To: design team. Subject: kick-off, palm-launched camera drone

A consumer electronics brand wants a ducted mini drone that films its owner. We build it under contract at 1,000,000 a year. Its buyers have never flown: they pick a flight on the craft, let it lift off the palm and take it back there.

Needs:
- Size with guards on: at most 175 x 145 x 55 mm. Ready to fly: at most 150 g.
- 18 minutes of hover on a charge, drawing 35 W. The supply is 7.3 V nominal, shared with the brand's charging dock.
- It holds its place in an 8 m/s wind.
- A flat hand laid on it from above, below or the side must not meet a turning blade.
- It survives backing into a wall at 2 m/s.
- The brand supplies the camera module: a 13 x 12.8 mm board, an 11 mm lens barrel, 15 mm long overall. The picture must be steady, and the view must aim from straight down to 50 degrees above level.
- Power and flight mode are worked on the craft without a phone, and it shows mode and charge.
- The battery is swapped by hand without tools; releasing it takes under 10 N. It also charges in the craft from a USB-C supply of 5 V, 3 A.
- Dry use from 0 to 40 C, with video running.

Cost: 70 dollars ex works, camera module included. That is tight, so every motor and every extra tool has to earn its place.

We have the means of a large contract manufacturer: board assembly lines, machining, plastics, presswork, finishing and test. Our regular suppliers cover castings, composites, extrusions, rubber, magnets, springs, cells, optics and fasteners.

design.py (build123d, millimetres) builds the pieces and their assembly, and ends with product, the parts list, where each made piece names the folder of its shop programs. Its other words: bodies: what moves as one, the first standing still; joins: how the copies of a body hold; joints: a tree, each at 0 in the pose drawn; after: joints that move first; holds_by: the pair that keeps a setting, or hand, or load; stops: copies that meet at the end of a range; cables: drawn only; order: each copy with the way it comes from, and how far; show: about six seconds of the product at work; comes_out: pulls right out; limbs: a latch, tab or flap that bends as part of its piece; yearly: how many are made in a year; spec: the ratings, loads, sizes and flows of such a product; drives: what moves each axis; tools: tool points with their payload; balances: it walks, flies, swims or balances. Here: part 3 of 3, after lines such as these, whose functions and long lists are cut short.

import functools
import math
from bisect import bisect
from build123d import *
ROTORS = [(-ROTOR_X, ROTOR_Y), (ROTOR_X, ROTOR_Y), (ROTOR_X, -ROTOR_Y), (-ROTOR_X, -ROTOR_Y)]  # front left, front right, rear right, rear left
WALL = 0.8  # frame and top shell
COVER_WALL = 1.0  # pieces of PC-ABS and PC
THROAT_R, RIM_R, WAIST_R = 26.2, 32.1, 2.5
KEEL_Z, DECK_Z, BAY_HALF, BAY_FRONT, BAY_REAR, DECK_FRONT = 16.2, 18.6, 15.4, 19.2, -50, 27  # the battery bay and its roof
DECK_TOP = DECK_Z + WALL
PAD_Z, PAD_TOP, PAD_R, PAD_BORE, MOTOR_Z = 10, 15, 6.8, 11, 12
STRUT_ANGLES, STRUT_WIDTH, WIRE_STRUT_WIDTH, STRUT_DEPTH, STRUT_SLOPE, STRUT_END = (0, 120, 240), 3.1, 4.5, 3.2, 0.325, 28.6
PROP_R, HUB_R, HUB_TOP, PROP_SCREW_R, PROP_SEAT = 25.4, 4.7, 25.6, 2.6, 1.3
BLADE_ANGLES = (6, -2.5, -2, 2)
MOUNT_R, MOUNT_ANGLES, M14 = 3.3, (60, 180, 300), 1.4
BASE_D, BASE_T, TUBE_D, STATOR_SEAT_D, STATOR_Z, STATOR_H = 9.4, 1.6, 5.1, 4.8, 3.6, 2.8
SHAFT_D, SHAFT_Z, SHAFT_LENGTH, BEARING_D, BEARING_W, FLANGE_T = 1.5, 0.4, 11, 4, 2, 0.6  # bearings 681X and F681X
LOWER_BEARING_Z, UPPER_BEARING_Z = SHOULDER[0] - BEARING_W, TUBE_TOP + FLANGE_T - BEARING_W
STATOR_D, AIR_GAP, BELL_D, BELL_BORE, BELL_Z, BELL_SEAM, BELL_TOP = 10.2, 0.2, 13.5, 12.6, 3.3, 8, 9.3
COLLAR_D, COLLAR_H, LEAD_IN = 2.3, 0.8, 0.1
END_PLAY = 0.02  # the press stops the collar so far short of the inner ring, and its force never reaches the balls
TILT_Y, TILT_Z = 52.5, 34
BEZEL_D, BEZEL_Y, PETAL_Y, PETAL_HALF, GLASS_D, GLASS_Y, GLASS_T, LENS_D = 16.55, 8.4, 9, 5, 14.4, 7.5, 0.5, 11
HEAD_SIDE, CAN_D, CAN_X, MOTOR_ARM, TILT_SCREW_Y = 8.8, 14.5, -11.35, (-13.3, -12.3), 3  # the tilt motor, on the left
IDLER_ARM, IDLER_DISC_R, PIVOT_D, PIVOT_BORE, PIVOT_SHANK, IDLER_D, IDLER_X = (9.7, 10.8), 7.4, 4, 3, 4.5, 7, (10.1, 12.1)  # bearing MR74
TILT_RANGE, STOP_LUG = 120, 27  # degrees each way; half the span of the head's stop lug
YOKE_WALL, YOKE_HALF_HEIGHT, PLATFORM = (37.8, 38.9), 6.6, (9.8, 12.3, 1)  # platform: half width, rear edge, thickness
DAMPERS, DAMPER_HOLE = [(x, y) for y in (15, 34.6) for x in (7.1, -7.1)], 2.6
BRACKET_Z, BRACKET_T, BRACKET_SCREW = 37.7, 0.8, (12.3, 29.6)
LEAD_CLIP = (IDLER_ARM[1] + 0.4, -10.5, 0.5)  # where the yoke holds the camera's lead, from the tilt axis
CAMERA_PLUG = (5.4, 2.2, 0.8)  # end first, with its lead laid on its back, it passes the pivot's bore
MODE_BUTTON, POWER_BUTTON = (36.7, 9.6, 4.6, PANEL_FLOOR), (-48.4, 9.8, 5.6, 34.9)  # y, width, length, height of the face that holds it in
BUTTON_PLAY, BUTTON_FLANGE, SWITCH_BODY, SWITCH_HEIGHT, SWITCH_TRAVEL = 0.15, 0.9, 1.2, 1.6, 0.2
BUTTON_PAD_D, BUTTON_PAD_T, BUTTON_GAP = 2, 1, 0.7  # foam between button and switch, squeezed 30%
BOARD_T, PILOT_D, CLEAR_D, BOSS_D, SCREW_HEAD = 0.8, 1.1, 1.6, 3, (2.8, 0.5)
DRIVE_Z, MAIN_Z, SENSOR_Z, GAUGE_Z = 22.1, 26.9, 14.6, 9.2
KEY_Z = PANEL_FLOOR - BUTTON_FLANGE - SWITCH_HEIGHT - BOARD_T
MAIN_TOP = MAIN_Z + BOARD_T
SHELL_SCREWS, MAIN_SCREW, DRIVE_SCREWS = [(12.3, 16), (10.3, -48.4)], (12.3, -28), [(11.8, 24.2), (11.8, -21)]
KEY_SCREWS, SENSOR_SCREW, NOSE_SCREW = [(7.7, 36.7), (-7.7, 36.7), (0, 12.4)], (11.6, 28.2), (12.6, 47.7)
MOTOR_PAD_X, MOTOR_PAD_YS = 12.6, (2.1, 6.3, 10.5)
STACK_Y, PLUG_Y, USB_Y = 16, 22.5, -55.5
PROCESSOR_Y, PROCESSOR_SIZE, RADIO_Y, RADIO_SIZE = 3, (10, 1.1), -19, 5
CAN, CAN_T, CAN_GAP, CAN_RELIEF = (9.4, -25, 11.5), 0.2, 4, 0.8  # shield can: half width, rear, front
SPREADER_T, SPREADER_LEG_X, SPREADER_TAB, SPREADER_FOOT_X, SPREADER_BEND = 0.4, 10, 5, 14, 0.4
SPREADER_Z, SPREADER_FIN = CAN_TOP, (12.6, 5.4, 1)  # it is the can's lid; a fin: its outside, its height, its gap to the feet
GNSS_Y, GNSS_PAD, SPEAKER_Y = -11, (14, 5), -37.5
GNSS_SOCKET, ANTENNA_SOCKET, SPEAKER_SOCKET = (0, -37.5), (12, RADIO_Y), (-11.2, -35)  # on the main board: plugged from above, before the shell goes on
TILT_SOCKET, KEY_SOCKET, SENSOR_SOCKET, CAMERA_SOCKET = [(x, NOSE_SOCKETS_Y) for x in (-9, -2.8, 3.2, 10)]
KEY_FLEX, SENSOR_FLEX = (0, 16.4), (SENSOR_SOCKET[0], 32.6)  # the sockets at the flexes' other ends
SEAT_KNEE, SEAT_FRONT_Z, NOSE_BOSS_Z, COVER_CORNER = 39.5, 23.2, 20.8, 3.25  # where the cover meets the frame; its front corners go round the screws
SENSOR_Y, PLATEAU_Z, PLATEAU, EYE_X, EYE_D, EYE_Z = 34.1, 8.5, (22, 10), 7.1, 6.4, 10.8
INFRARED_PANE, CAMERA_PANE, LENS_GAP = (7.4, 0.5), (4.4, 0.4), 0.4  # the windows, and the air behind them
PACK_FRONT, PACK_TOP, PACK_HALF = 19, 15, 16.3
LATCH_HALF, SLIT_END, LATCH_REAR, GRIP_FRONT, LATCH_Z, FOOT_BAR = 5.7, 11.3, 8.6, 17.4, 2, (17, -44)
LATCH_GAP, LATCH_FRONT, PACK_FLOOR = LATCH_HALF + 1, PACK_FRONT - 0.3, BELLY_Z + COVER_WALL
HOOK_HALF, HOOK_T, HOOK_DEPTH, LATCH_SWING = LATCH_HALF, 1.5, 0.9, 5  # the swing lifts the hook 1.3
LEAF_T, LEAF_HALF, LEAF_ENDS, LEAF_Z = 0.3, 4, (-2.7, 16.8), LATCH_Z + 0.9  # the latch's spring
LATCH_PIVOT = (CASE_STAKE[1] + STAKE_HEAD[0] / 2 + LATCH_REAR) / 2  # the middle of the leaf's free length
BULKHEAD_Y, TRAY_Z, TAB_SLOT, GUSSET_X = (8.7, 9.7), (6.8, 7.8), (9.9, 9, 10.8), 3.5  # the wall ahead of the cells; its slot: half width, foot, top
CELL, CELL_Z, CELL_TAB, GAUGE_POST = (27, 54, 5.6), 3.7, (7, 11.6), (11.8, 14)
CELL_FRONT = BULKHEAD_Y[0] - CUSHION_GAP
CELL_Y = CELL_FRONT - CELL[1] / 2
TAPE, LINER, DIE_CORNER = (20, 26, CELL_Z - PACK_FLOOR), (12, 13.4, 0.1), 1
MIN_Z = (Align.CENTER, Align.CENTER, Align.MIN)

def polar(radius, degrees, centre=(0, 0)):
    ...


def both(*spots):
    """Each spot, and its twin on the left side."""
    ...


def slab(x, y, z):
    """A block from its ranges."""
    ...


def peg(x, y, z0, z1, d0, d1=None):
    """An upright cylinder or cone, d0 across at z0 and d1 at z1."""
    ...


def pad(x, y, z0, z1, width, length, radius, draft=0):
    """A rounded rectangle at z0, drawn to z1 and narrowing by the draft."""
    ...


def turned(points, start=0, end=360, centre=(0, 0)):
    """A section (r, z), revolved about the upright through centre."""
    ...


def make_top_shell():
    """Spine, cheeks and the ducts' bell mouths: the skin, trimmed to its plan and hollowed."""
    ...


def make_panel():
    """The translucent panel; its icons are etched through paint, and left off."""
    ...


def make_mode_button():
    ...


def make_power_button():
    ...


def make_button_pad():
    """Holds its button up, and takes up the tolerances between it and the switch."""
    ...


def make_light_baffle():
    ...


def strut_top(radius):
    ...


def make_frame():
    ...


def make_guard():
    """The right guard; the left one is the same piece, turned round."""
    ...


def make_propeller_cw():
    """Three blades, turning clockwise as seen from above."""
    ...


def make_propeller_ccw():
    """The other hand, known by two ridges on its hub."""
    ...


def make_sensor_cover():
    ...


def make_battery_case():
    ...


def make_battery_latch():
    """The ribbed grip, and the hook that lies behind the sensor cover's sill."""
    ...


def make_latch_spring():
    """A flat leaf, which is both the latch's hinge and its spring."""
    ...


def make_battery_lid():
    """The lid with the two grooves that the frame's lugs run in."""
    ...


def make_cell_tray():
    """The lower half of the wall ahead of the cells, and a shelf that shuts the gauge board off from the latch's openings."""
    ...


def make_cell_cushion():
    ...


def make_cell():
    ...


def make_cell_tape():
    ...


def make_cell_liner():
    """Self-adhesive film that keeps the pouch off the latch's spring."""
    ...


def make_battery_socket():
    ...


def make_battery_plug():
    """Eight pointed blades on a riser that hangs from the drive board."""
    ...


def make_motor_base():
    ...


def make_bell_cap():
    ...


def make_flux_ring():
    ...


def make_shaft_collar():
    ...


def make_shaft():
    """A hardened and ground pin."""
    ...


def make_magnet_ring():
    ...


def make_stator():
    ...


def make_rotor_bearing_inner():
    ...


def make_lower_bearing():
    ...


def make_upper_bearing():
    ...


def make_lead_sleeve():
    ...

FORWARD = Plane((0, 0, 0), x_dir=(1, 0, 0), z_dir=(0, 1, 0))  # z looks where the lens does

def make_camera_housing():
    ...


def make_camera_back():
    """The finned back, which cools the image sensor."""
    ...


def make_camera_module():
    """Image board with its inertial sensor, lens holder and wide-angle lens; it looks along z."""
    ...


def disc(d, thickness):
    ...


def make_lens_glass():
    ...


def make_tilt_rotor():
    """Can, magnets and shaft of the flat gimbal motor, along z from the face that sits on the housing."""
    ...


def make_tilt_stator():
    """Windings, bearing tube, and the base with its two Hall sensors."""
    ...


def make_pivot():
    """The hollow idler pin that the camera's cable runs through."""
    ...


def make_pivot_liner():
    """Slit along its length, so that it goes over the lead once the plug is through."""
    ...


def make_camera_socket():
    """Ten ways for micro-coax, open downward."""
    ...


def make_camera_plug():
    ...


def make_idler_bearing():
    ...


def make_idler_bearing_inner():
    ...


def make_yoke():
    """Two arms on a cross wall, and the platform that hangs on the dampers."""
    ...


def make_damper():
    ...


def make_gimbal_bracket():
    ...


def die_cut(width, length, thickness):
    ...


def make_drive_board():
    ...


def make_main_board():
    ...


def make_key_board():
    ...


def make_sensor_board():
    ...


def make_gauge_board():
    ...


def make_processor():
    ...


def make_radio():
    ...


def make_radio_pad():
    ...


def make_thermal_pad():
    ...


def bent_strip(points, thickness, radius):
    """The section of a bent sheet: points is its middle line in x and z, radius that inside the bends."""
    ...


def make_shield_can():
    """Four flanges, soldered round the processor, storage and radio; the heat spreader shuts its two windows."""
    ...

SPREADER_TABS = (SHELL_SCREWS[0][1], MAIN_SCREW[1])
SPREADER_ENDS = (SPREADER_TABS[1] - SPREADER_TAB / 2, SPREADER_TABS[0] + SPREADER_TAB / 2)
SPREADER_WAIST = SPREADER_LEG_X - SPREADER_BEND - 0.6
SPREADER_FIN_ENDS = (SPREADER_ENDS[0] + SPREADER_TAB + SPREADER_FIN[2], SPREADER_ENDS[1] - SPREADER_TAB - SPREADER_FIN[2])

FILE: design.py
def make_heat_spreader():
    """A channel on four cranked feet: its two fins stand along the cooling air, and make it stiff enough to squeeze the pads."""
    top, leg, low = SPREADER_Z - MAIN_TOP + SPREADER_T / 2, SPREADER_LEG_X + SPREADER_T / 2, SPREADER_T / 2
    hat = bent_strip([(-SPREADER_FOOT_X, low), (-leg, low), (-leg, top), (leg, top), (leg, low), (SPREADER_FOOT_X, low)], SPREADER_T, SPREADER_BEND)
    fin_x, fin_top, (rear, front) = SPREADER_FIN[0] - low, top - low + SPREADER_FIN[1], SPREADER_FIN_ENDS
    channel = bent_strip([(-fin_x, fin_top), (-fin_x, top), (fin_x, top), (fin_x, fin_top)], SPREADER_T, SPREADER_BEND)
    with BuildPart() as spreader:
        extrude(Pos(0, (rear + front) / 2) * channel, amount=(front - rear) / 2, both=True)
        for y in SPREADER_TABS:
            extrude(Pos(0, y) * hat, amount=SPREADER_TAB / 2, both=True)
        add(slab((-SPREADER_WAIST, SPREADER_WAIST), SPREADER_ENDS, (top - low, top + low)))
        with Locations(*both(SHELL_SCREWS[0], MAIN_SCREW)):
            Hole(CLEAR_D / 2)
    return spreader.part


def make_gnss_damper():
    return die_cut(GNSS_PAD[0], GNSS_PAD[0], GNSS_PAD[1])


def make_gnss_module():
    """Shielded receiver, its board, and the ceramic patch with its feed pin."""
    with BuildPart() as module:
        Box(15, 15, 1.6, align=MIN_Z)
        for z, size, height in ((1.6, 19, 0.6), (2.2, 15, 3), (5.2, 11.5, 0.1)):
            with BuildSketch(Plane.XY.offset(z)):
                RectangleRounded(size, size, 1.5)
            extrude(amount=height)
        add(peg(0, 1.2, 5.3, 5.9, 2, 1.2))
    return module.part


def make_speaker():
    with BuildPart() as speaker:
        add(pad(0, 0, 0, 2.5, 15, 11, 1.2))
        add(pad(0, 0, 2.1, 3, 12.6, 8.6, 2) - pad(0, 0, 2, 2.35, 10, 6, 1.2), mode=Mode.SUBTRACT)
    return speaker.part


ANTENNA_ANGLES, ANTENNA_Z = (-24, -4), (18.4, 22.4)


def make_antenna():
    """A printed flex strip, stuck to the inner wall of a fin; about its rotor's axis."""
    wall = lambda z: 27 + WALL - 0.25 * (z - 14) / 9 + 0.01
    low, high = ANTENNA_Z
    span = (ANTENNA_ANGLES[1] - ANTENNA_ANGLES[0]) / 2
    return turned([(wall(low), low), (wall(low) + 0.2, low), (wall(high) + 0.2, high), (wall(high), high)], -span, span)


def make_usb_socket():
    """USB Type-C receptacle: a mouth of 8.34 x 2.56, open toward -y."""
    with BuildPart() as socket:
        with BuildSketch(Plane.XZ):
            RectangleRounded(8.94, 3.16, 1.3, align=(Align.CENTER, Align.MAX))
        extrude(amount=7.35 / 2, both=True)
        with BuildSketch(Plane.XZ.offset(7.35 / 2)):
            with Locations((0, -1.58)):
                RectangleRounded(8.34, 2.56, 1.1)
                Rectangle(6.69, 0.7, mode=Mode.SUBTRACT)
        extrude(amount=-6.2, mode=Mode.SUBTRACT)
    return socket.part


def make_stack_socket():
    with BuildPart() as socket:
        Box(11, 4, 3, align=MIN_Z)
        with Locations((0, 0, 0.8)):
            Box(9.05, 1.85, 3, align=MIN_Z, mode=Mode.SUBTRACT)
    return socket.part


def make_stack_plug():
    with BuildPart() as plug:
        Box(11, 4, 1, align=(Align.CENTER, Align.CENTER, Align.MAX))
        Box(9, 1.8, 3, align=(Align.CENTER, Align.CENTER, Align.MAX))
    return plug.part


def make_switch_body():
    with BuildPart() as switch:
        Box(3, 2.5, SWITCH_BODY, align=MIN_Z)
        add(peg(0, 0, SWITCH_BODY - 0.3 - SWITCH_TRAVEL, 2, 1.54), mode=Mode.SUBTRACT)
    return switch.part


def make_switch_plunger():
    return disc(1.5, SWITCH_HEIGHT - SWITCH_BODY + 0.3)


def hanging_lens(size, body, barrel_d, drop):
    """A sensor that hangs from its board: a square body and a lens barrel."""
    with BuildPart() as sensor:
        Box(size, size, body, align=(Align.CENTER, Align.CENTER, Align.MAX))
        add(turned([(0, 0), (barrel_d / 2, 0), (barrel_d / 2, -drop), (barrel_d / 2 - 0.5, -drop), (barrel_d / 2 - 0.7, 0.4 - drop), (0, 0.1 - drop)]))
    return sensor.part


def make_infrared_emitter():
    return hanging_lens(4.6, 1.2, 4.4, SENSOR_Z - EYE_Z - INFRARED_PANE[1] - LENS_GAP)


def make_infrared_receiver():
    return hanging_lens(5, 1.2, 4.4, SENSOR_Z - EYE_Z - INFRARED_PANE[1] - LENS_GAP)


def make_down_camera():
    return hanging_lens(4.6, 2, 3.6, SENSOR_Z - PLATEAU_Z - COVER_WALL - CAMERA_PANE[1] - LENS_GAP)


def make_infrared_window():
    return disc(*INFRARED_PANE)


def make_camera_window():
    return disc(*CAMERA_PANE)


# ---------------------------------------------------------------- screws
def screw(length, head_d, head_h, cross=False):
    """An M1.4 or 1.4 mm screw with a flat wafer head, and a six-lobe T4 or a cross recess."""
    with BuildPart() as part:
        add(turned([(0, -length), (M14 / 2 - 0.15, -length), (M14 / 2, 0.15 - length), (M14 / 2, 0),
                    (head_d / 2, 0), (head_d / 2, head_h - 0.15), (head_d / 2 - 0.2, head_h), (0, head_h)]))
        with BuildSketch(Plane.XY.offset(head_h)):
            for angle in ((0, 90) if cross else (0, 60, 120)):
                SlotOverall(1.6 if cross else 1.35, 0.36, rotation=angle)
            Circle(0.3 if cross else 0.48)
        extrude(amount=0.1 - head_h, mode=Mode.SUBTRACT)
    return part.part


MOTOR_SCREW_LENGTH, TILT_SCREW_LENGTH, BODY_SCREW_LENGTH, SHELL_SCREW_LENGTH = 3, 2.5, 4, 6


def make_motor_screw():
    return screw(MOTOR_SCREW_LENGTH, *SCREW_HEAD)


def make_tilt_screw():
    return screw(TILT_SCREW_LENGTH, *SCREW_HEAD)


def make_propeller_screw():
    return screw(MOTOR_SCREW_LENGTH, 2.5, 0.7, cross=True)


def make_body_screw():
    return screw(BODY_SCREW_LENGTH, *SCREW_HEAD)


def make_shell_screw():
    return screw(SHELL_SCREW_LENGTH, *SCREW_HEAD)


# ---------------------------------------------------------------- where things go
UP = Rot(180, 0, 0)  # a screw that is driven from below
MOTORS = [Pos(x, y, MOTOR_Z) * Rot(0, 0, angle) for (x, y), angle in zip(ROTORS, (60, 0, -120, 180))]  # each with its leads toward the waist
BELLS = [Pos(x, y, MOTOR_Z) * Rot(0, 0, angle) for (x, y), angle in zip(ROTORS, BLADE_ANGLES)]
HEAD_AT = Pos(0, TILT_Y, TILT_Z)
TILT_MOTOR_AT = HEAD_AT * Location(Plane((-HEAD_SIDE, 0, 0), x_dir=(0, 1, 0), z_dir=(-1, 0, 0)))
SLEEVE_START, SLEEVE_DROP, FLEX_T = PAD_R + 0.4, WALL + 1.39, 0.3
SWITCHES = [(MODE_BUTTON[0], KEY_Z + BOARD_T), (POWER_BUTTON[0], MAIN_TOP)]
BODY_SCREWS = [
    *[Pos(x, y, DRIVE_Z + BOARD_T) for x, y in both(*DRIVE_SCREWS)],
    *[Pos(x, y, MAIN_TOP + SPREADER_T) for x, y in both(MAIN_SCREW)],
    *[Pos(x, y, KEY_Z) * UP for x, y in KEY_SCREWS],
    *[Pos(x, y, BRACKET_Z) * UP for x, y in both(BRACKET_SCREW)],
    *[Pos(x, y, SENSOR_Z + BOARD_T) for x, y in both(SENSOR_SCREW)],
    *[Pos(x, y, NOSE_BOSS_Z - 1.2) * UP for x, y in both(NOSE_SCREW)],
]


def along_x(x):
    return HEAD_AT * Pos(x, 0, 0) * Rot(0, 90, 0)


def on_wire_strut(rotor, radius, z, aside=0):
    """A point along the strut that carries a motor's leads."""
    x, y = polar(aside, STRUT_ANGLES[2] + 90, polar(radius, STRUT_ANGLES[2], ROTORS[1]))
    return Vector(math.copysign(1, rotor[0]) * x, math.copysign(1, rotor[1]) * y, z)


def sleeve_place(rotor):
    start, end = [on_wire_strut(rotor, r, strut_top(r) - SLEEVE_DROP) for r in (SLEEVE_START, THROAT_R)]
    return Location(Plane(start, z_dir=end - start))


def lead(d, finish, *points, bodies=None):
    """A cable through points; at each it heads from the one before to the one after."""
    points = [Vector(p) for p in points]
    legs = [Vector(), *[(b - a).normalized() for a, b in zip(points, points[1:])], Vector()]
    ways = [(before + after).normalized() for before, after in zip(legs, legs[1:])]
    return {"d": d, "finish": finish, "through": [[body, list(p), list(way)] for body, p, way in zip(bodies or ["frame"] * len(points), points, ways)]}


def flex(cores, *points):
    """A flat printed cable, as its cores side by side."""
    return [lead(FLEX_T, "#c87a1e plastic", *[(x + 1.1 * FLEX_T * (k - (cores - 1) / 2), y, z) for x, y, z in points]) for k in range(cores)]


def cell_tabs():
    """The cells are one of each hand and lie back to back. Their tabs pass the bulkhead's slot side by side: the upper one's plus, its minus on
    the lower one's plus, and the lower one's minus. All are welded from above."""
    (aside, pad_y), seam, top = CELL_TAB, CELL_Z + CELL[2], GAUGE_Z + BOARD_T
    tab = lambda x, start, lift: lead(0.2, "nickel", (x, CELL_FRONT, seam + start), (x, BULKHEAD_Y[1] - 0.3, top + lift), (x, pad_y, top + lift), bodies=["battery"] * 3)
    return [tab(-aside, 0.4, 0.15), tab(0, 0.4, 0.4), tab(0, -0.3, 0.15), tab(aside, -0.3, 0.15)]


def motor_leads(rotor):
    """Three phases: from the stator through the sleeve and the duct's hollow to their pads on the drive board."""
    sx, sy, cables = math.copysign(1, rotor[0]), math.copysign(1, rotor[1]), []
    for (aside, lift), pad_y, colour in zip(((0.46, -0.27), (0, 0.53), (-0.46, -0.27)), MOTOR_PAD_YS, ("black", "red", "white")):
        in_pad = [on_wire_strut(rotor, 4.2, 14.6, 1.8 * aside), on_wire_strut(rotor, 6.2, 13.45 + lift / 2, 1.4 * aside)]
        in_sleeve = [on_wire_strut(rotor, r, strut_top(r) - SLEEVE_DROP + lift, aside) for r in (SLEEVE_START + 1, 16, THROAT_R + 1)]
        in_duct = [on_wire_strut(rotor, 30.5, 21.6 + lift, aside), (sx * 24, sy * (pad_y / 2 + 1.2), 23.4), (sx * 17.5, sy * pad_y, 23.9)]
        cables.append(lead(0.7, f"{colour} rubber", *in_pad, *in_sleeve, *in_duct, (sx * MOTOR_PAD_X, sy * pad_y, DRIVE_Z + BOARD_T + 0.4)))
    return cables


def antenna_lead(side):
    """Coax from a fin, round the rear duct's hollow, to its socket."""
    round_duct = [(28.3, -20, 22), (27.9, -33, 22.9), *[(27.7, angle, 23) for angle in range(-46, -170, -12)]]
    x, y = ANTENNA_SOCKET
    way = [*[(*polar(r, angle, ROTORS[2]), z) for r, angle, z in round_duct], (16.2, -31, 24.2), (15.4, y - 6, 27.2), (14.2, y - 2, 28.7), (x + 1, y, MAIN_TOP + 1)]
    return lead(0.8, "black rubber", *[(side * x, y, z) for x, y, z in way])


def camera_lead():
    """Micro-coax from the image board, out through the idler pivot and the yoke's clip, and in a slack loop to its plug."""
    in_head = [(x, TILT_Y + y, TILT_Z) for x, y in ((6, -5.6), (6, -2.2), (7.8, -0.1))]
    (clip_x, clip_y, clip_z), (x, y) = LEAD_CLIP, CAMERA_SOCKET
    in_cheek = [(11.4, TILT_Y + 0.4, TILT_Z), (14, TILT_Y - 2.6, TILT_Z), (12.7, TILT_Y - 6, TILT_Z + 0.3)]
    in_clip = [(clip_x + aside, TILT_Y + clip_y + along, TILT_Z + clip_z) for aside, along in ((0.15, 1.6), (0, 0), (0.15, -1.6))]
    loop = [(12.6, 36.6, 32), (12.8, 37.2, 27), (12, 40.6, 23), (11, 38.4, 19.6), (x, 35.4, 22.4), (x, y + 3.4, MAIN_Z - 1.7), (x, y + CAMERA_PLUG[1] / 2, MAIN_Z - 1.2)]
    return lead(0.8, "black rubber", *in_head, *in_cheek, *in_clip, *loop, bodies=["camera"] * 3 + ["frame"] * 13)


def speaker_lead(aside, finish):
    """Up past the main board's left edge."""
    x, y = SPEAKER_SOCKET
    way = [(-7.5, SPEAKER_Y, DECK_TOP + 1.6), (-12.4, y - 1, 22.6), (-14.9, y, 26.2), (-14.6, y, 29), (-12.8, y, 30.6), (x, y, MAIN_TOP + 1.8)]
    return lead(0.5, finish, *[(x, y + aside, z) for x, y, z in way])


def into_nose_socket(socket):
    """The last points of a flex that enters one of the sockets under the main board's front edge."""
    x, y = socket
    return (x, y + 4.4, MAIN_Z - 0.7), (x, y + 1.8, MAIN_Z - 0.5)


def tilt_flex():
    x = TILT_SOCKET[0]
    return flex(3, (-11.75, TILT_Y - 3.4, TILT_Z - 4.6), (-11.75, 44, 26.6), (-10.6, 41.4, 22), (x, 38.4, 20.6), (x, 36.6, 23.8), *into_nose_socket(TILT_SOCKET))


def key_flex():
    """Forward over the gimbal's bracket, down through its window, and round the main board's edge in a slack loop."""
    x = KEY_SOCKET[0]
    over = [(0, KEY_FLEX[1] + 1.5, KEY_Z - 0.5), (0, 24, 40.2), (0, 31.5, 39.8), (0, 33.8, 37), (0, 33.9, 32), (-1, 36, 28), (-2, 39.6, 25), (x, 39.6, 21), (x, 36.8, 21), (x, 36.2, 24.4)]
    return flex(4, *over, *into_nose_socket(KEY_SOCKET))


def sensor_flex():
    """Folded three times, with 30 to spare: the cover lies beside the nose while its flex is plugged."""
    (x, y), z = SENSOR_FLEX, SENSOR_Z + BOARD_T + 0.5
    folds = [(y + 1.5, z), (39.5, z + 0.7), (39.5, z + 3.3), (30, z + 3.9), (30, z + 6.5), (39.5, z + 7.1), (39.5, z + 9.7)]
    return flex(4, *[(x, *point) for point in folds], *into_nose_socket(SENSOR_SOCKET))


if __name__ == "__main__":
    base, stator, magnets, flux_ring = make_motor_base(), make_stator(), make_magnet_ring(), make_flux_ring()
    cap, shaft, collar, lead_sleeve = make_bell_cap(), make_shaft(), make_shaft_collar(), make_lead_sleeve()
    lower_bearing, upper_bearing, bearing_inner = make_lower_bearing(), make_upper_bearing(), make_rotor_bearing_inner()
    motor_screw, propeller_screw, body_screw, shell_screw = make_motor_screw(), make_propeller_screw(), make_body_screw(), make_shell_screw()
    clockwise, anticlockwise, guard = make_propeller_cw(), make_propeller_ccw(), make_guard()
    damper, cell, cushion, antenna, tilt_screw = make_damper(), make_cell(), make_cell_cushion(), make_antenna(), make_tilt_screw()
    switch_body, switch_plunger, button_pad, infrared_window = make_switch_body(), make_switch_plunger(), make_button_pad(), make_infrared_window()
    assembly = Compound(children=[
        make_frame(),  # Frame-1
        make_top_shell(),  # Top shell-1
        make_sensor_cover(),  # Sensor cover-1
        make_panel(),  # Icon panel-1
        make_mode_button(),  # Mode button-1
        make_power_button(),  # Power button-1
        *[Rot(0, 0, angle) * guard for angle in (0, 180)],  # Guard
        *[place * Pos(0, 0, -MOTOR_Z) * clockwise for place in BELLS[0::2]],  # Propeller CW
        *[place * Pos(0, 0, -MOTOR_Z) * anticlockwise for place in BELLS[1::2]],  # Propeller CCW
        *[place * Pos(0, y, BELL_TOP + PROP_SEAT) * propeller_screw for place in BELLS for y in (PROP_SCREW_R, -PROP_SCREW_R)],  # Propeller screw
        *[place * base for place in MOTORS],  # Motor base
        *[place * Pos(0, 0, STATOR_Z) * stator for place in MOTORS],  # Stator
        *[place * Pos(0, 0, LOWER_BEARING_Z) * lower_bearing for place in MOTORS],  # Lower bearing
        *[place * Pos(0, 0, UPPER_BEARING_Z) * upper_bearing for place in MOTORS],  # Upper bearing
        *[place * Pos(0, 0, LOWER_BEARING_Z) * bearing_inner for place in BELLS],  # Lower inner ring
        *[place * Pos(0, 0, UPPER_BEARING_Z) * bearing_inner for place in BELLS],  # Upper inner ring
        *[place * Pos(0, 0, SHAFT_Z) * shaft for place in BELLS],  # Motor shaft
        *[place * Pos(0, 0, LOWER_BEARING_Z - END_PLAY - COLLAR_H) * collar for place in BELLS],  # Shaft collar
        *[place * cap for place in BELLS],  # Bell cap
        *[place * Pos(0, 0, BELL_Z) * flux_ring for place in BELLS],  # Flux ring
        *[place * Pos(0, 0, BELL_Z) * magnets for place in BELLS],  # Magnet ring
        *[place * Pos(*polar(MOUNT_R, angle), PAD_Z + 0.6 - MOTOR_Z) * UP * motor_screw for place in MOTORS for angle in MOUNT_ANGLES],  # Motor screw
        *[HEAD_AT * Pos(MOTOR_ARM[0], y, 0) * Rot(0, -90, 0) * tilt_screw for y in (TILT_SCREW_Y, -TILT_SCREW_Y)],  # Tilt screw
        *[sleeve_place(rotor) * lead_sleeve for rotor in ROTORS],  # Lead sleeve
        HEAD_AT * make_camera_housing(),  # Camera housing-1
        HEAD_AT * make_camera_back(),  # Camera back-1
        HEAD_AT * Location(FORWARD) * make_camera_module(),  # Camera module-1
        HEAD_AT * Location(FORWARD) * Pos(0, 0, GLASS_Y) * make_lens_glass(),  # Lens glass-1
        TILT_MOTOR_AT * make_tilt_rotor(),  # Tilt rotor-1
        TILT_MOTOR_AT * make_tilt_stator(),  # Tilt stator-1
        along_x(IDLER_X[1] - PIVOT_SHANK) * make_pivot(),  # Idler pivot-1
        along_x(IDLER_X[1] - PIVOT_SHANK - 0.2) * make_pivot_liner(),  # Pivot liner-1
        along_x(IDLER_X[0]) * make_idler_bearing(),  # Idler bearing-1
        along_x(IDLER_X[0]) * make_idler_bearing_inner(),  # Idler inner ring-1
        HEAD_AT * make_yoke(),  # Yoke-1
        *[Pos(x, y, TILT_Z - PLATFORM[2] / 2) * damper for x, y in DAMPERS],  # Damper
        Pos(0, 0, BRACKET_Z) * make_gimbal_bracket(),  # Gimbal bracket-1
        Pos(0, 0, DRIVE_Z) * make_drive_board(),  # Drive board-1
        Pos(0, PLUG_Y, DRIVE_Z) * make_battery_plug(),  # Battery plug-1
        Pos(0, STACK_Y, DRIVE_Z + BOARD_T) * make_stack_socket(),  # Stack socket-1
        Pos(0, 0, MAIN_Z) * make_main_board(),  # Main board-1
        Pos(0, STACK_Y, MAIN_Z) * make_stack_plug(),  # Stack plug-1
        Pos(0, USB_Y, MAIN_Z) * make_usb_socket(),  # USB socket-1
        Pos(0, PROCESSOR_Y, MAIN_TOP) * make_processor(),  # Processor-1
        Pos(0, RADIO_Y, MAIN_TOP) * make_radio(),  # Radio-1
        Pos(0, PROCESSOR_Y, MAIN_TOP + PROCESSOR_SIZE[1]) * make_thermal_pad(),  # Thermal pad-1
        Pos(0, RADIO_Y, MAIN_TOP + PROCESSOR_SIZE[1]) * make_radio_pad(),  # Radio pad-1
        Pos(*CAMERA_SOCKET, MAIN_Z) * make_camera_socket(),  # Camera socket-1
        Pos(*CAMERA_SOCKET, MAIN_Z - 0.4) * make_camera_plug(),  # Camera plug-1
        Pos(0, (CAN[1] + CAN[2]) / 2, MAIN_TOP) * make_shield_can(),  # Shield can-1
        Pos(0, 0, MAIN_TOP) * make_heat_spreader(),  # Heat spreader-1
        Pos(0, GNSS_Y, SPREADER_Z + SPREADER_T) * make_gnss_damper(),  # GNSS damper-1
        Pos(0, GNSS_Y, SPREADER_Z + SPREADER_T + GNSS_PAD[1]) * make_gnss_module(),  # GNSS module-1
        Pos(0, SPEAKER_Y, DECK_TOP) * make_speaker(),  # Speaker-1
        *[Pos(x, y) * Rot(0, 0, sum(ANTENNA_ANGLES) / 2 if x > 0 else 180 - sum(ANTENNA_ANGLES) / 2) * antenna for x, y in ROTORS[2:]],  # Antenna
        Pos(0, 0, KEY_Z) * make_key_board(),  # Key board-1
        Pos(0, 0, KEY_Z + BOARD_T) * make_light_baffle(),  # Light baffle-1
        *[Pos(0, y, z) * switch_body for y, z in SWITCHES],  # Switch
        *[Pos(0, y, z + SWITCH_BODY - 0.3) * switch_plunger for y, z in SWITCHES],  # Switch plunger
        *[Pos(0, y, z + SWITCH_HEIGHT + BUTTON_GAP - BUTTON_PAD_T) * button_pad for y, z in SWITCHES],  # Button pad
        Pos(0, 0, SENSOR_Z) * make_sensor_board(),  # Sensor board-1
        Pos(EYE_X, SENSOR_Y, SENSOR_Z) * make_infrared_emitter(),  # Infrared emitter-1
        Pos(-EYE_X, SENSOR_Y, SENSOR_Z) * make_infrared_receiver(),  # Infrared receiver-1
        Pos(0, SENSOR_Y, SENSOR_Z) * make_down_camera(),  # Down camera-1
        *[Pos(x, y, EYE_Z) * infrared_window for x, y in both((EYE_X, SENSOR_Y))],  # Infrared window
        Pos(0, SENSOR_Y, PLATEAU_Z + COVER_WALL) * make_camera_window(),  # Camera window-1
        make_battery_case(),  # Battery case-1
        make_battery_latch(),  # Battery latch-1
        make_latch_spring(),  # Latch spring-1
        make_battery_lid(),  # Battery lid-1
        Pos(0, CELL_Y, PACK_FLOOR) * make_cell_tape(),  # Cell tape-1
        Pos(0, CELL_Y + (CELL[1] - LINER[1]) / 2 + 0.2, CELL_Z - LINER[2]) * make_cell_liner(),  # Cell liner-1
        Pos(0, CELL_Y, CELL_Z) * cell,  # Cell-1
        Pos(0, CELL_Y, CELL_Z + CELL[2]) * cell,  # Upper cell-1
        *[Pos(0, CELL_FRONT, CELL_Z + (k + 0.5) * CELL[2]) * Rot(-90, 0, 0) * cushion for k in range(2)],  # Cell cushion
        make_cell_tray(),  # Cell tray-1
        Pos(0, 0, GAUGE_Z) * make_gauge_board(),  # Gauge board-1
        Pos(0, PACK_FRONT - 2.5, GAUGE_Z + BOARD_T) * make_battery_socket(),  # Battery socket-1
        *[place * body_screw for place in BODY_SCREWS],  # Body screw
        *[Pos(x, y, MAIN_Z - 1.2) * UP * shell_screw for x, y in both(*SHELL_SCREWS)],  # Shell screw
    ])


# ---------------------------------------------------------------- the product
def copies(name, *numbers):
    return [f"{name}-{n}" for n in numbers]


def made(folder, material, finish, **more):
    return {"folder": folder, "material": material, "finish": finish, **more}


def bought(name, material, finish, grams, **more):
    return {"bought": name, "material": material, "finish": finish, "grams": grams, **more}


def bought_screw(name, length, pitch, grams):
    return bought(name, "steel", "blackened steel", grams, threads=[{"male": True, "d": M14, "pitch": pitch, "from": [0, 0, 0], "to": [0, 0, -length]}])


def put(names, way=None, travel=None):
    names = [names] if isinstance(names, str) else list(names)
    return {"put": names, "from": list(way), "travel": travel} if way else {"put": names}


ABOVE, BELOW, LEFT, RIGHT, AHEAD, BEHIND = (0, 0, 1), (0, 0, -1), (-1, 0, 0), (1, 0, 0), (0, 1, 0), (0, -1, 0)
GREY, BLACK = "#dcdcda plastic", "#242426 plastic"
ROTOR_NAMES = ["front left rotor", "front right rotor", "rear right rotor", "rear left rotor"]
PROPELLERS = ["Propeller CW-1", "Propeller CCW-1", "Propeller CW-2", "Propeller CCW-2"]
FOUR = (1, 2, 3, 4)
TILT_MOTOR, TACT_SWITCH = "flat brushless gimbal motor 14.5 x 3.5, 5 V 0.5 W, with bearing and two Hall sensors", "tactile switch B3U-1000P, 12 V 50 mA"
LOWER_BEARING, UPPER_BEARING = "ball bearing 681X ZZ 1.5 x 4 x 2", "flanged ball bearing F681X ZZ 1.5 x 4 x 2"
IDLER_BEARING = "ball bearing MR74 4 x 7 x 2"
TILT_FACE = -MOTOR_ARM[1] - HEAD_SIDE
TILT_THREADS = [{"male": False, "d": M14, "pitch": 0.3, "from": [x, 0, TILT_FACE], "to": [x, 0, TILT_FACE - 1.5]} for x in (TILT_SCREW_Y, -TILT_SCREW_Y)]
BELL_PIECES = ("Bell cap", "Flux ring", "Magnet ring", "Motor shaft", "Shaft collar", "Lower inner ring", "Upper inner ring")
MOTOR_JOINS = [("Stator", "Motor base", "glue"), ("Lower bearing", "Motor base", "press"), ("Upper bearing", "Motor base", "press"),
               ("Motor shaft", "Bell cap", "press"), ("Shaft collar", "Motor shaft", "press"), ("Flux ring", "Bell cap", "press"), ("Magnet ring", "Flux ring", "glue")]


def group(name, *steps):
    return {"group": name, "steps": list(steps)}


def motor_steps(n):
    # Each bell is balanced to G6.3 before it goes on, with a dab of putty over its magnets; the putty is left off
    return [group(f"bell {n}", put(f"Bell cap-{n}"), put(f"Motor shaft-{n}", BELOW, 8), put(f"Flux ring-{n}", BELOW, 12), put(f"Magnet ring-{n}", BELOW, 12)),
            group(f"motor {n}", put(f"Motor base-{n}"), put([f"Lower bearing-{n}", f"Lower inner ring-{n}"], BELOW, 5), put(f"Stator-{n}", ABOVE, 6),
                  put([f"Upper bearing-{n}", f"Upper inner ring-{n}"], ABOVE, 4), put(f"@bell {n}", ABOVE, 10), put(f"Shaft collar-{n}", BELOW, 3))]


product = {
    "name": "Ducted palm-launch camera quadcopter",
    "yearly": 1000000,
    "balances": True,
    "pieces": {
        "Frame": made("frame", "PA6", GREY),
        "Top shell": made("top_shell", "PA6", GREY),
        "Sensor cover": made("sensor_cover", "PC-ABS", GREY),
        "Icon panel": made("icon_panel", "PC", GREY),
        "Mode button": made("mode_button", "PC-ABS", GREY),
        "Power button": made("power_button", "PC-ABS", GREY),
        "Guard": made("guard", "PA6", GREY, flexible=True),
        "Propeller CW": made("propeller_cw", "PA6", "#333335 plastic"),  # nylon, since polycarbonate won't fill so thin a blade
        "Propeller CCW": made("propeller_ccw", "PA6", "#333335 plastic"),
        "Motor base": made("motor_base", "aluminium 6061-T6", "black anodised"),
        "Bell cap": made("bell_cap", "aluminium 6061-T6", "black anodised"),
        "Flux ring": made("flux_ring", "mild steel S235", "blackened steel"),
        "Shaft collar": made("shaft_collar", "brass C360", "brass"),
        "Camera housing": made("camera_housing", "PC-ABS", BLACK),
        "Camera back": made("camera_back", "aluminium A380", "#242426 paint"),
        "Idler pivot": made("idler_pivot", "brass C360", "brass"),
        "Yoke": made("yoke", "PA6-GF30", BLACK),
        "Damper": made("damper", "silicone", "dark grey rubber"),
        "Gimbal bracket": made("gimbal_bracket", "aluminium 5052-H32", "aluminium"),
        "Heat spreader": made("heat_spreader", "aluminium 5052-H32", "aluminium"),
        "Shield can": made("shield_can", "nickel silver", "nickel"),
        "Thermal pad": made("thermal_pad", "rubber", "#58a8d8 rubber"),  # self-adhesive acrylic gap filler
        "Radio pad": made("radio_pad", "rubber", "#58a8d8 rubber"),
        "GNSS damper": made("gnss_damper", "foam", "black foam"),
        "Button pad": made("button_pad", "foam", "black foam"),
        "Light baffle": made("light_baffle", "rubber EPDM", "black rubber"),
        "Battery case": made("battery_case", "PC-ABS V0", GREY, set=True),
        "Battery latch": made("battery_latch", "PC-ABS V0", GREY, set=True),
        "Latch spring": made("latch_spring", "spring steel", "blackened steel", flexible=True),
        "Battery lid": made("battery_lid", "PC-ABS V0", GREY),
        "Cell tape": made("cell_tape", "foam", "black foam"),
        "Cell tray": made("cell_tray", "PC-ABS V0", BLACK),
        "Cell cushion": made("cell_cushion", "foam", "black foam"),
        "Cell liner": made("cell_liner", "PET", "black plastic"),
        "Drive board": made("drive_board", "FR4", "black"),
        "Main board": made("main_board", "FR4", "black"),
        "Key board": made("key_board", "FR4", "black"),
        "Sensor board": made("sensor_board", "FR4", "black"),
        "Gauge board": made("gauge_board", "FR4", "green"),
        "Stator": bought("wound stator 1003 with nine copper coils, 7500 rpm/V, 8.6 V 4 A", "electrical steel", "copper", 1.5),
        "Magnet ring": bought("NdFeB magnet ring N42SH, twelve poles, 12.2 x 10.6 x 3.4", "NdFeB", "nickel", 0.63),
        "Motor shaft": bought("hardened and ground motor shaft pin 1.5 x 11", "stainless steel 420", "stainless steel", 0.16),
        "Lower bearing": bought(LOWER_BEARING, "steel", "steel", 0.1),
        "Lower inner ring": bought(LOWER_BEARING, "steel", "steel", 0.03),
        "Upper bearing": bought(UPPER_BEARING, "steel", "steel", 0.13),
        "Upper inner ring": bought(UPPER_BEARING, "steel", "steel", 0.03),
        "Lead sleeve": bought("PVC sleeving 2.6 x 2.1", "PVC", "#9a9a9a rubber", 0.05),
        "Pivot liner": bought("slit PVC sleeving 2.9 x 2.4", "PVC", "black rubber", 0.015),
        "Camera module": bought("camera module, 1/2 inch 12 MP, 117.6 degree lens, with inertial sensor, 3.3 V 0.6 W", "glass", "#3c4a48 plastic", 2.4),
        "Lens glass": bought("coated cover glass 14.4 x 0.5", "glass", "clear", 0.2),
        "Tilt rotor": bought(TILT_MOTOR, "steel", "blackened steel", 1.2),

        "Tilt stator": bought(TILT_MOTOR, "steel", "blackened steel", 1.1, threads=TILT_THREADS),
        "Idler bearing": bought(IDLER_BEARING, "steel", "steel", 0.17),
        "Idler inner ring": bought(IDLER_BEARING, "steel", "steel", 0.08),
        "Battery plug": bought("eight-blade battery connector, 1.6 pitch, 6 A a blade", "PA6-GF30", "black plastic", 0.8),
        "Battery socket": bought("eight-way battery receptacle with funnelled slots, 1.6 pitch, 6 A a way", "PA6-GF30", "black plastic", 0.5),
        "Stack socket": bought("board-to-board socket, 2 x 10 at 0.8, 4 mm stack", "PA6-GF30", "black plastic", 0.15),
        "Stack plug": bought("board-to-board header, 2 x 10 at 0.8, 4 mm stack", "PA6-GF30", "black plastic", 0.12),
        "USB socket": bought("USB Type-C receptacle, 5 V 3 A", "stainless steel", "stainless steel", 0.5),
        "Camera socket": bought("micro-coax receptacle, 10 ways at 0.5", "PA6-GF30", "black plastic", 0.03),
        "Camera plug": bought("micro-coax plug, 10 ways at 0.5, on its harness", "PA6-GF30", "steel", 0.02),
        "Processor": bought("video processor with its DRAM in the package, BGA 10 x 10, 0.9 V 2 W", "epoxy", "black plastic", 0.35),
        "Radio": bought("2.4 and 5.8 GHz radio with SDIO port, BGA 5 x 5, 3.3 V 0.8 W", "epoxy", "black plastic", 0.06),
        "GNSS module": bought("GNSS receiver module with 15 mm ceramic patch, 3.3 V 0.1 W", "ceramic", "#d9c9a3 plastic", 3.6),
        "Speaker": bought("micro speaker 15 x 11, 8 ohm 0.7 W", "steel", "black plastic", 1.2),
        "Antenna": bought("flex antenna 2.4 and 5.8 GHz with coaxial lead", "polyimide", "black plastic", 0.015),
        "Switch": bought(TACT_SWITCH, "PA6-GF30", "steel", 0.02),
        "Switch plunger": bought(TACT_SWITCH, "PA6-GF30", "black plastic", 0.005),
        "Infrared emitter": bought("infrared emitter 850 nm with lens, 3.3 V 0.2 W", "epoxy", "black plastic", 0.1),
        "Infrared receiver": bought("infrared time-of-flight receiver with lens, 3.3 V 0.05 W", "epoxy", "black plastic", 0.1),
        "Down camera": bought("VGA camera module 4.6 x 4.6, 3.3 V 0.1 W", "epoxy", "black plastic", 0.12),
        "Infrared window": bought("infrared-pass filter glass 7.4 x 0.5", "glass", "#151518 plastic", 0.05),
        "Camera window": bought("cover glass 4.4 x 0.4", "glass", "clear", 0.02),
        "Cell": bought("lithium-ion pouch cell 3.65 V 1435 mAh, plus tab in the middle", "aluminium", "aluminium", 17.5),
        "Upper cell": bought("lithium-ion pouch cell 3.65 V 1435 mAh, minus tab in the middle", "aluminium", "aluminium", 17.5),
        "Motor screw": bought_screw("wafer head screw M1.4 x 3, T4, with locking patch", MOTOR_SCREW_LENGTH, 0.3, 0.05),
        "Tilt screw": bought_screw("wafer head screw M1.4 x 2.5, T4, with locking patch", TILT_SCREW_LENGTH, 0.3, 0.045),
        "Propeller screw": bought_screw("cross head screw M1.4 x 3, with locking patch", MOTOR_SCREW_LENGTH, 0.3, 0.05),
        "Body screw": bought_screw("thread-forming wafer head screw 1.4 x 4, T4", BODY_SCREW_LENGTH, -0.45, 0.06),
        "Shell screw": bought_screw("thread-forming wafer head screw 1.4 x 6, T4", SHELL_SCREW_LENGTH, -0.45, 0.08),
    },
    "bodies": {
        "frame": ["Frame-1"],
        **{name: [PROPELLERS[n - 1], *copies("Propeller screw", 2 * n - 1, 2 * n), *[f"{piece}-{n}" for piece in BELL_PIECES]]
           for n, name in enumerate(ROTOR_NAMES, 1)},
        "camera": ["Camera housing-1", "Camera back-1", "Camera module-1", "Lens glass-1", "Tilt rotor-1", "Idler pivot-1", "Pivot liner-1", "Idler inner ring-1"],
        "battery": ["Battery case-1", "Battery latch-1", "Latch spring-1", "Battery lid-1", "Cell tape-1", "Cell liner-1", "Cell-1", "Upper cell-1",
                    "Cell cushion-1", "Cell cushion-2", "Cell tray-1", "Gauge board-1", "Battery socket-1"],
        "mode button": ["Mode button-1", "Button pad-1", "Switch plunger-1"],
        "power button": ["Power button-1", "Button pad-2", "Switch plunger-2"],
    },
    "joins": [
        *[[f"{a}-{n}", f"{b}-{n}", how] for n in FOUR for a, b, how in MOTOR_JOINS],
        *[[name, "Frame-1", "glue"] for name in (*copies("Lead sleeve", *FOUR), *copies("Antenna", 1, 2), "Speaker-1")],
        *[[name, "Frame-1", "snap"] for name in ("Guard-1", "Guard-2", "Sensor cover-1")],
        *[[name, f"Motor shaft-{n}", "press"] for n, name in enumerate(PROPELLERS, 1)],
        ["Top shell-1", "Frame-1", "press"], ["Camera plug-1", "Camera socket-1", "press"],
        ["Icon panel-1", "Top shell-1", "glue"], ["Button pad-1", "Mode button-1", "glue"], ["Button pad-2", "Power button-1", "glue"],
        *[[name, "Camera housing-1", "glue"] for name in ("Camera back-1", "Camera module-1", "Lens glass-1", "Tilt rotor-1", "Idler pivot-1")],
        ["Idler bearing-1", "Yoke-1", "glue"], ["Pivot liner-1", "Idler pivot-1", "glue"],
        *[[name, other, "snap"] for name in copies("Damper", *FOUR) for other in ("Yoke-1", "Gimbal bracket-1")],  # its heads are pulled through
        *[[name, "Drive board-1", "solder"] for name in ("Battery plug-1", "Stack socket-1")],
        *[[name, "Main board-1", "solder"] for name in ("Stack plug-1", "USB socket-1", "Camera socket-1", "Processor-1", "Radio-1", "Shield can-1", "Switch-2")],
        *[[name, "Sensor board-1", "solder"] for name in ("Infrared emitter-1", "Infrared receiver-1", "Down camera-1")],
        ["Switch-1", "Key board-1", "solder"], ["Light baffle-1", "Key board-1", "glue"], ["Battery socket-1", "Gauge board-1", "solder"],
        ["Thermal pad-1", "Processor-1", "glue"], ["Radio pad-1", "Radio-1", "glue"],
        ["GNSS damper-1", "Heat spreader-1", "glue"], ["GNSS module-1", "GNSS damper-1", "glue"],
        *[[name, "Sensor cover-1", "glue"] for name in ("Infrared window-1", "Infrared window-2", "Camera window-1")],
        ["Battery case-1", "Latch spring-1", "stake"], ["Battery latch-1", "Latch spring-1", "stake"],
        ["Battery lid-1", "Battery case-1", "weld"],  # ultrasonic; the bead that melts away is left off
        ["Cell tape-1", "Battery case-1", "glue"], ["Cell-1", "Cell tape-1", "glue"], ["Upper cell-1", "Cell-1", "glue"], ["Cell liner-1", "Cell-1", "glue"],
        ["Cell cushion-1", "Cell-1", "glue"], ["Cell cushion-2", "Upper cell-1", "glue"],
    ],
    "joints": [
        *[{"name": name, "type": "hinge", "on": "frame", "moves": name, "at": [x, y, MOTOR_Z + STATOR_Z], "axis": [0, 0, 1]}
          for name, (x, y) in zip(ROTOR_NAMES, ROTORS)],
        {"name": "camera tilt", "type": "hinge", "on": "frame", "moves": "camera", "at": [0, TILT_Y, TILT_Z], "axis": [1, 0, 0],
         "range": [-TILT_RANGE, TILT_RANGE]},  # from stop to stop; in flight the controller keeps between -90 and 60
        {"name": "battery", "type": "slide", "on": "frame", "moves": "battery", "at": [0, 0, KEEL_Z], "axis": [0, -1, 0], "range": [0, 80],
         "comes_out": True, "after": {"latch": LATCH_SWING}, "holds_by": ["Battery latch-1", "Sensor cover-1"]},
        # A button first squeezes its pad by a further 0.45; the range is the switch's own travel
        *[{"name": name, "type": "slide", "on": "frame", "moves": name, "at": [0, y, z], "axis": [0, 0, -1], "range": [0, SWITCH_TRAVEL],
           "holds_by": [f"Switch plunger-{n}", f"Switch-{n}"]} for n, (name, (y, z)) in enumerate(zip(("mode button", "power button"), SWITCHES), 1)],
    ],
    "limbs": [{"name": "latch", "of": "Latch spring-1", "with": ["Battery latch-1"], "at": [0, LATCH_PIVOT, LEAF_Z + LEAF_T / 2], "axis": [1, 0, 0],
               "box": [[-LATCH_HALF, LATCH_PIVOT, LEAF_Z - 1], [LATCH_HALF, PACK_FRONT, LEAF_Z + 1]], "range": [0, LATCH_SWING]}],
    "stops": [
        *[{"joint": "camera tilt", "at": end, "between": ["Camera housing-1", "Yoke-1"]} for end in (-TILT_RANGE, TILT_RANGE)],
        {"joint": "battery", "at": 0, "between": ["Battery lid-1", "Frame-1"]},
        {"joint": "latch", "at": LATCH_SWING, "between": ["Battery latch-1", "Battery case-1"]},
        *[stop for n, name in enumerate(("Mode button", "Power button"), 1) for stop in (
            {"joint": name.lower(), "at": 0, "between": [f"{name}-1", "Top shell-1"]},
            {"joint": name.lower(), "at": SWITCH_TRAVEL, "between": [f"Switch plunger-{n}", f"Switch-{n}"]})],
    ],
    # Rotors: 7500 rpm/V is 1.27 mN m an ampere; 2.4 A steady and 4 A peak. A propeller (thrust coefficient 0.22, power coefficient 0.19) lifts
    # its 0.33 N of the weight at 26,000 rpm and 2.3 mN m, and 0.7 N at the peak of 38,000 rpm.
    "drives": [
        *[{"joint": name, "by": [f"Stator-{n}", f"Magnet ring-{n}"], "rated": 0.003, "peak": 0.005, "speed": 38000 * 6} for n, name in enumerate(ROTOR_NAMES, 1)],
        {"joint": "camera tilt", "by": ["Tilt stator-1", "Tilt rotor-1"], "rated": 0.001, "peak": 0.003, "speed": 100},
    ],
    "tools": [{"on": "Camera housing-1", "at": [0, TILT_Y + BEZEL_Y, TILT_Z], "payload_kg": 0}],
    # Supply rails
    #   Pack, 7.3 V (8.6 full): 4.8 A in hover, 11 A steady, 17 A in a burst (4 A a rotor and 1 A for the main board). Two cells, gauge board
    #   (20 A fuse, protector, gauge with balancer and thermistor), three 6 A blades a pole and two for the gauge's bus, drive board.
    #   Switched pack voltage: the P-channel switch on the drive board feeds the twelve half bridges, their drivers and their controllers.
    #   It is the stop: it conducts only while the main board holds ARM high, and the power button pulls ARM low by a transistor of its own.
    #   Main board, 1 A through the stack connector: 3.3 V 1 A, 1.8 V 0.3 A and 0.9 V 2.2 A from step-down converters.
    #   USB-C, 5 V 3 A, wakes the main board and feeds the charger, which gives the pack 1.7 A by the same way. A TVS array guards it.
    # Loads
    #   Rotor motors: a controller, a driver and three half bridges each on the drive board, commutated by the floating phase's voltage;
    #   three 0.7 mm leads in a sleeve under the wide strut, soldered in the order of their colours; no encoder, brake or fan.
    #   Tilt motor and Hall sensors: three-phase driver on the main board, flex past the left arm. Camera: two data lanes, by micro-coax through the idler pivot.
    #   Key board, sensor board, GNSS module and speaker: a flex or lead each to the main board. Antennas: coax through the rear ducts' hollow.
    #   Camera, sensor board and gauge each have their own bus, apart from the gyro's.
    "cables": [
        *[cable for rotor in ROTORS for cable in motor_leads(rotor)],
        antenna_lead(1), antenna_lead(-1), camera_lead(),
        *tilt_flex(), *key_flex(), *sensor_flex(),
        *flex(4, (0, GNSS_Y - 7.6, SPREADER_Z + SPREADER_T + GNSS_PAD[1] + 0.8), (0, -27, 34.6), (0, -32.4, 31.6), (0, GNSS_SOCKET[1] + 1.5, MAIN_TOP + 0.5)),
        speaker_lead(0.4, "red rubber"), speaker_lead(-0.4, "black rubber"),
        *cell_tabs(),
    ],
    "order": [
        *[step for n in FOUR for step in motor_steps(n)],
        group("head", put("Camera housing-1"), put("Camera module-1", BEHIND, 18), put("Camera back-1", BEHIND, 6), put("Lens glass-1", AHEAD, 3),
              put(["Tilt rotor-1", "Tilt stator-1"], LEFT, 3)),
        group("gimbal", put("Yoke-1"), put(["Idler bearing-1", "Idler inner ring-1"], RIGHT, 4), put("@head", AHEAD, 20),
              put(copies("Tilt screw", 1, 2), LEFT, 5), put("Idler pivot-1", RIGHT, 6), put("Pivot liner-1", RIGHT, 6),
              put(copies("Damper", *FOUR), ABOVE, 4), put("Gimbal bracket-1", ABOVE, 4)),
        group("keys", put("Key board-1"), put(["Switch-1", "Switch plunger-1"], ABOVE, 3), put("Light baffle-1", ABOVE, 3)),
        group("shell", put("Top shell-1"), put("Icon panel-1", ABOVE, 4), put(["Mode button-1", "Power button-1"], BELOW, 30),
              put(copies("Button pad", 1, 2), BELOW, 30), put("@keys", BELOW, 30), put(copies("Body screw", 7, 8, 9), BELOW, 30),
              {"put": ["@gimbal"], "path": [[0, -9.2, -5], [0, 0, -30]]}, put(copies("Body screw", 10, 11), BELOW, 25)),
        group("drive", put("Drive board-1"), put("Battery plug-1", BELOW, 3), put("Stack socket-1", ABOVE, 3)),
        group("core", put("Main board-1"), put(["Stack plug-1", "USB socket-1", "Camera socket-1"], BELOW, 3), put(["Processor-1", "Radio-1"], ABOVE, 3),
              put(["Switch-2", "Switch plunger-2"], ABOVE, 3), put("Shield can-1", ABOVE, 4), put(["Thermal pad-1", "Radio pad-1"], ABOVE, 3)),
        group("sensors", put("Sensor board-1"), put(["Infrared emitter-1", "Infrared receiver-1", "Down camera-1"], BELOW, 3)),
        group("pod", put("Sensor cover-1"), put(["Infrared window-1", "Infrared window-2", "Camera window-1"], ABOVE, 16),
              put("@sensors", ABOVE, 16), put(copies("Body screw", 12, 13), ABOVE, 14)),
        group("gauge", put("Gauge board-1"), put("Battery socket-1", ABOVE, 3)),
        group("cells", put("Cell-1"), put("Cell liner-1", BELOW, 3), put("Upper cell-1", ABOVE, 3), put(copies("Cell cushion", 1, 2), AHEAD, 3)),
        group("pack", put("Battery case-1"), put("Latch spring-1", ABOVE, 15), put("Battery latch-1", BELOW, 6), put("Cell tape-1", ABOVE, 15),
              put("Cell tray-1", ABOVE, 15), put("@gauge", ABOVE, 10), put("@cells", ABOVE, 15), put("Battery lid-1", ABOVE, 8)),
        group("airframe", put("Frame-1"), *[put(f"@motor {n}", ABOVE, 18) for n in FOUR], put(copies("Motor screw", *range(1, 13)), BELOW, 6),
              put(copies("Lead sleeve", *FOUR), BELOW, 12), put([*copies("Antenna", 1, 2), "Speaker-1"], ABOVE, 12),
              put("@drive", ABOVE, 20), put(copies("Body screw", *FOUR), ABOVE, 10),
              put("@core", ABOVE, 8),  # then the antennas and the speaker are plugged
              put("Heat spreader-1", ABOVE, 6), put(copies("Body screw", 5, 6), ABOVE, 8), put("GNSS damper-1", ABOVE, 4), put("GNSS module-1", ABOVE, 4)),
        put("@shell"),  # it stays on its back in the nest where it was built, so that the power button lies in its collar
        put("@airframe", BELOW, 30), put(copies("Shell screw", *FOUR), BELOW, 24),
        put("Camera plug-1", BELOW, 14),  # through the open chin, as are the tilt, key and sensor flexes
        put("@pod", BELOW, 16), put(copies("Body screw", 14, 15), BELOW, 26),
        put(PROPELLERS, ABOVE, 30), put(copies("Propeller screw", *range(1, 9)), ABOVE, 30),
        *[{"put": [f"Guard-{n}"], "path": [[0, 0, 30]]} for n in (1, 2)],
        put("@pack", BEHIND, 90),  # the hook's ramp lifts the latch over the sill
    ],
    "show": [
        {"move": {"power button": SWITCH_TRAVEL}, "seconds": 0.2},
        {"move": {"power button": 0, "mode button": SWITCH_TRAVEL}, "seconds": 0.2},
        {"move": {"mode button": 0}, "seconds": 0.2},
        *[{"move": {**{name: turns * 360 * (1 if k % 2 else -1) for k, name in enumerate(ROTOR_NAMES)}, "camera tilt": tilt}, "seconds": seconds, "steady": True}
          for turns, tilt, seconds in ((2, 0, 0.8), (9, -90, 1.6), (19, 60, 2.2), (24, 0, 1))],
    ],
    "spec": {"size": [157, 130, 48.5], "grams": 135, "volts": 7.3, "watts": 35, "run_hours": 0.27},  # a tenth of the charge is kept for landing
}
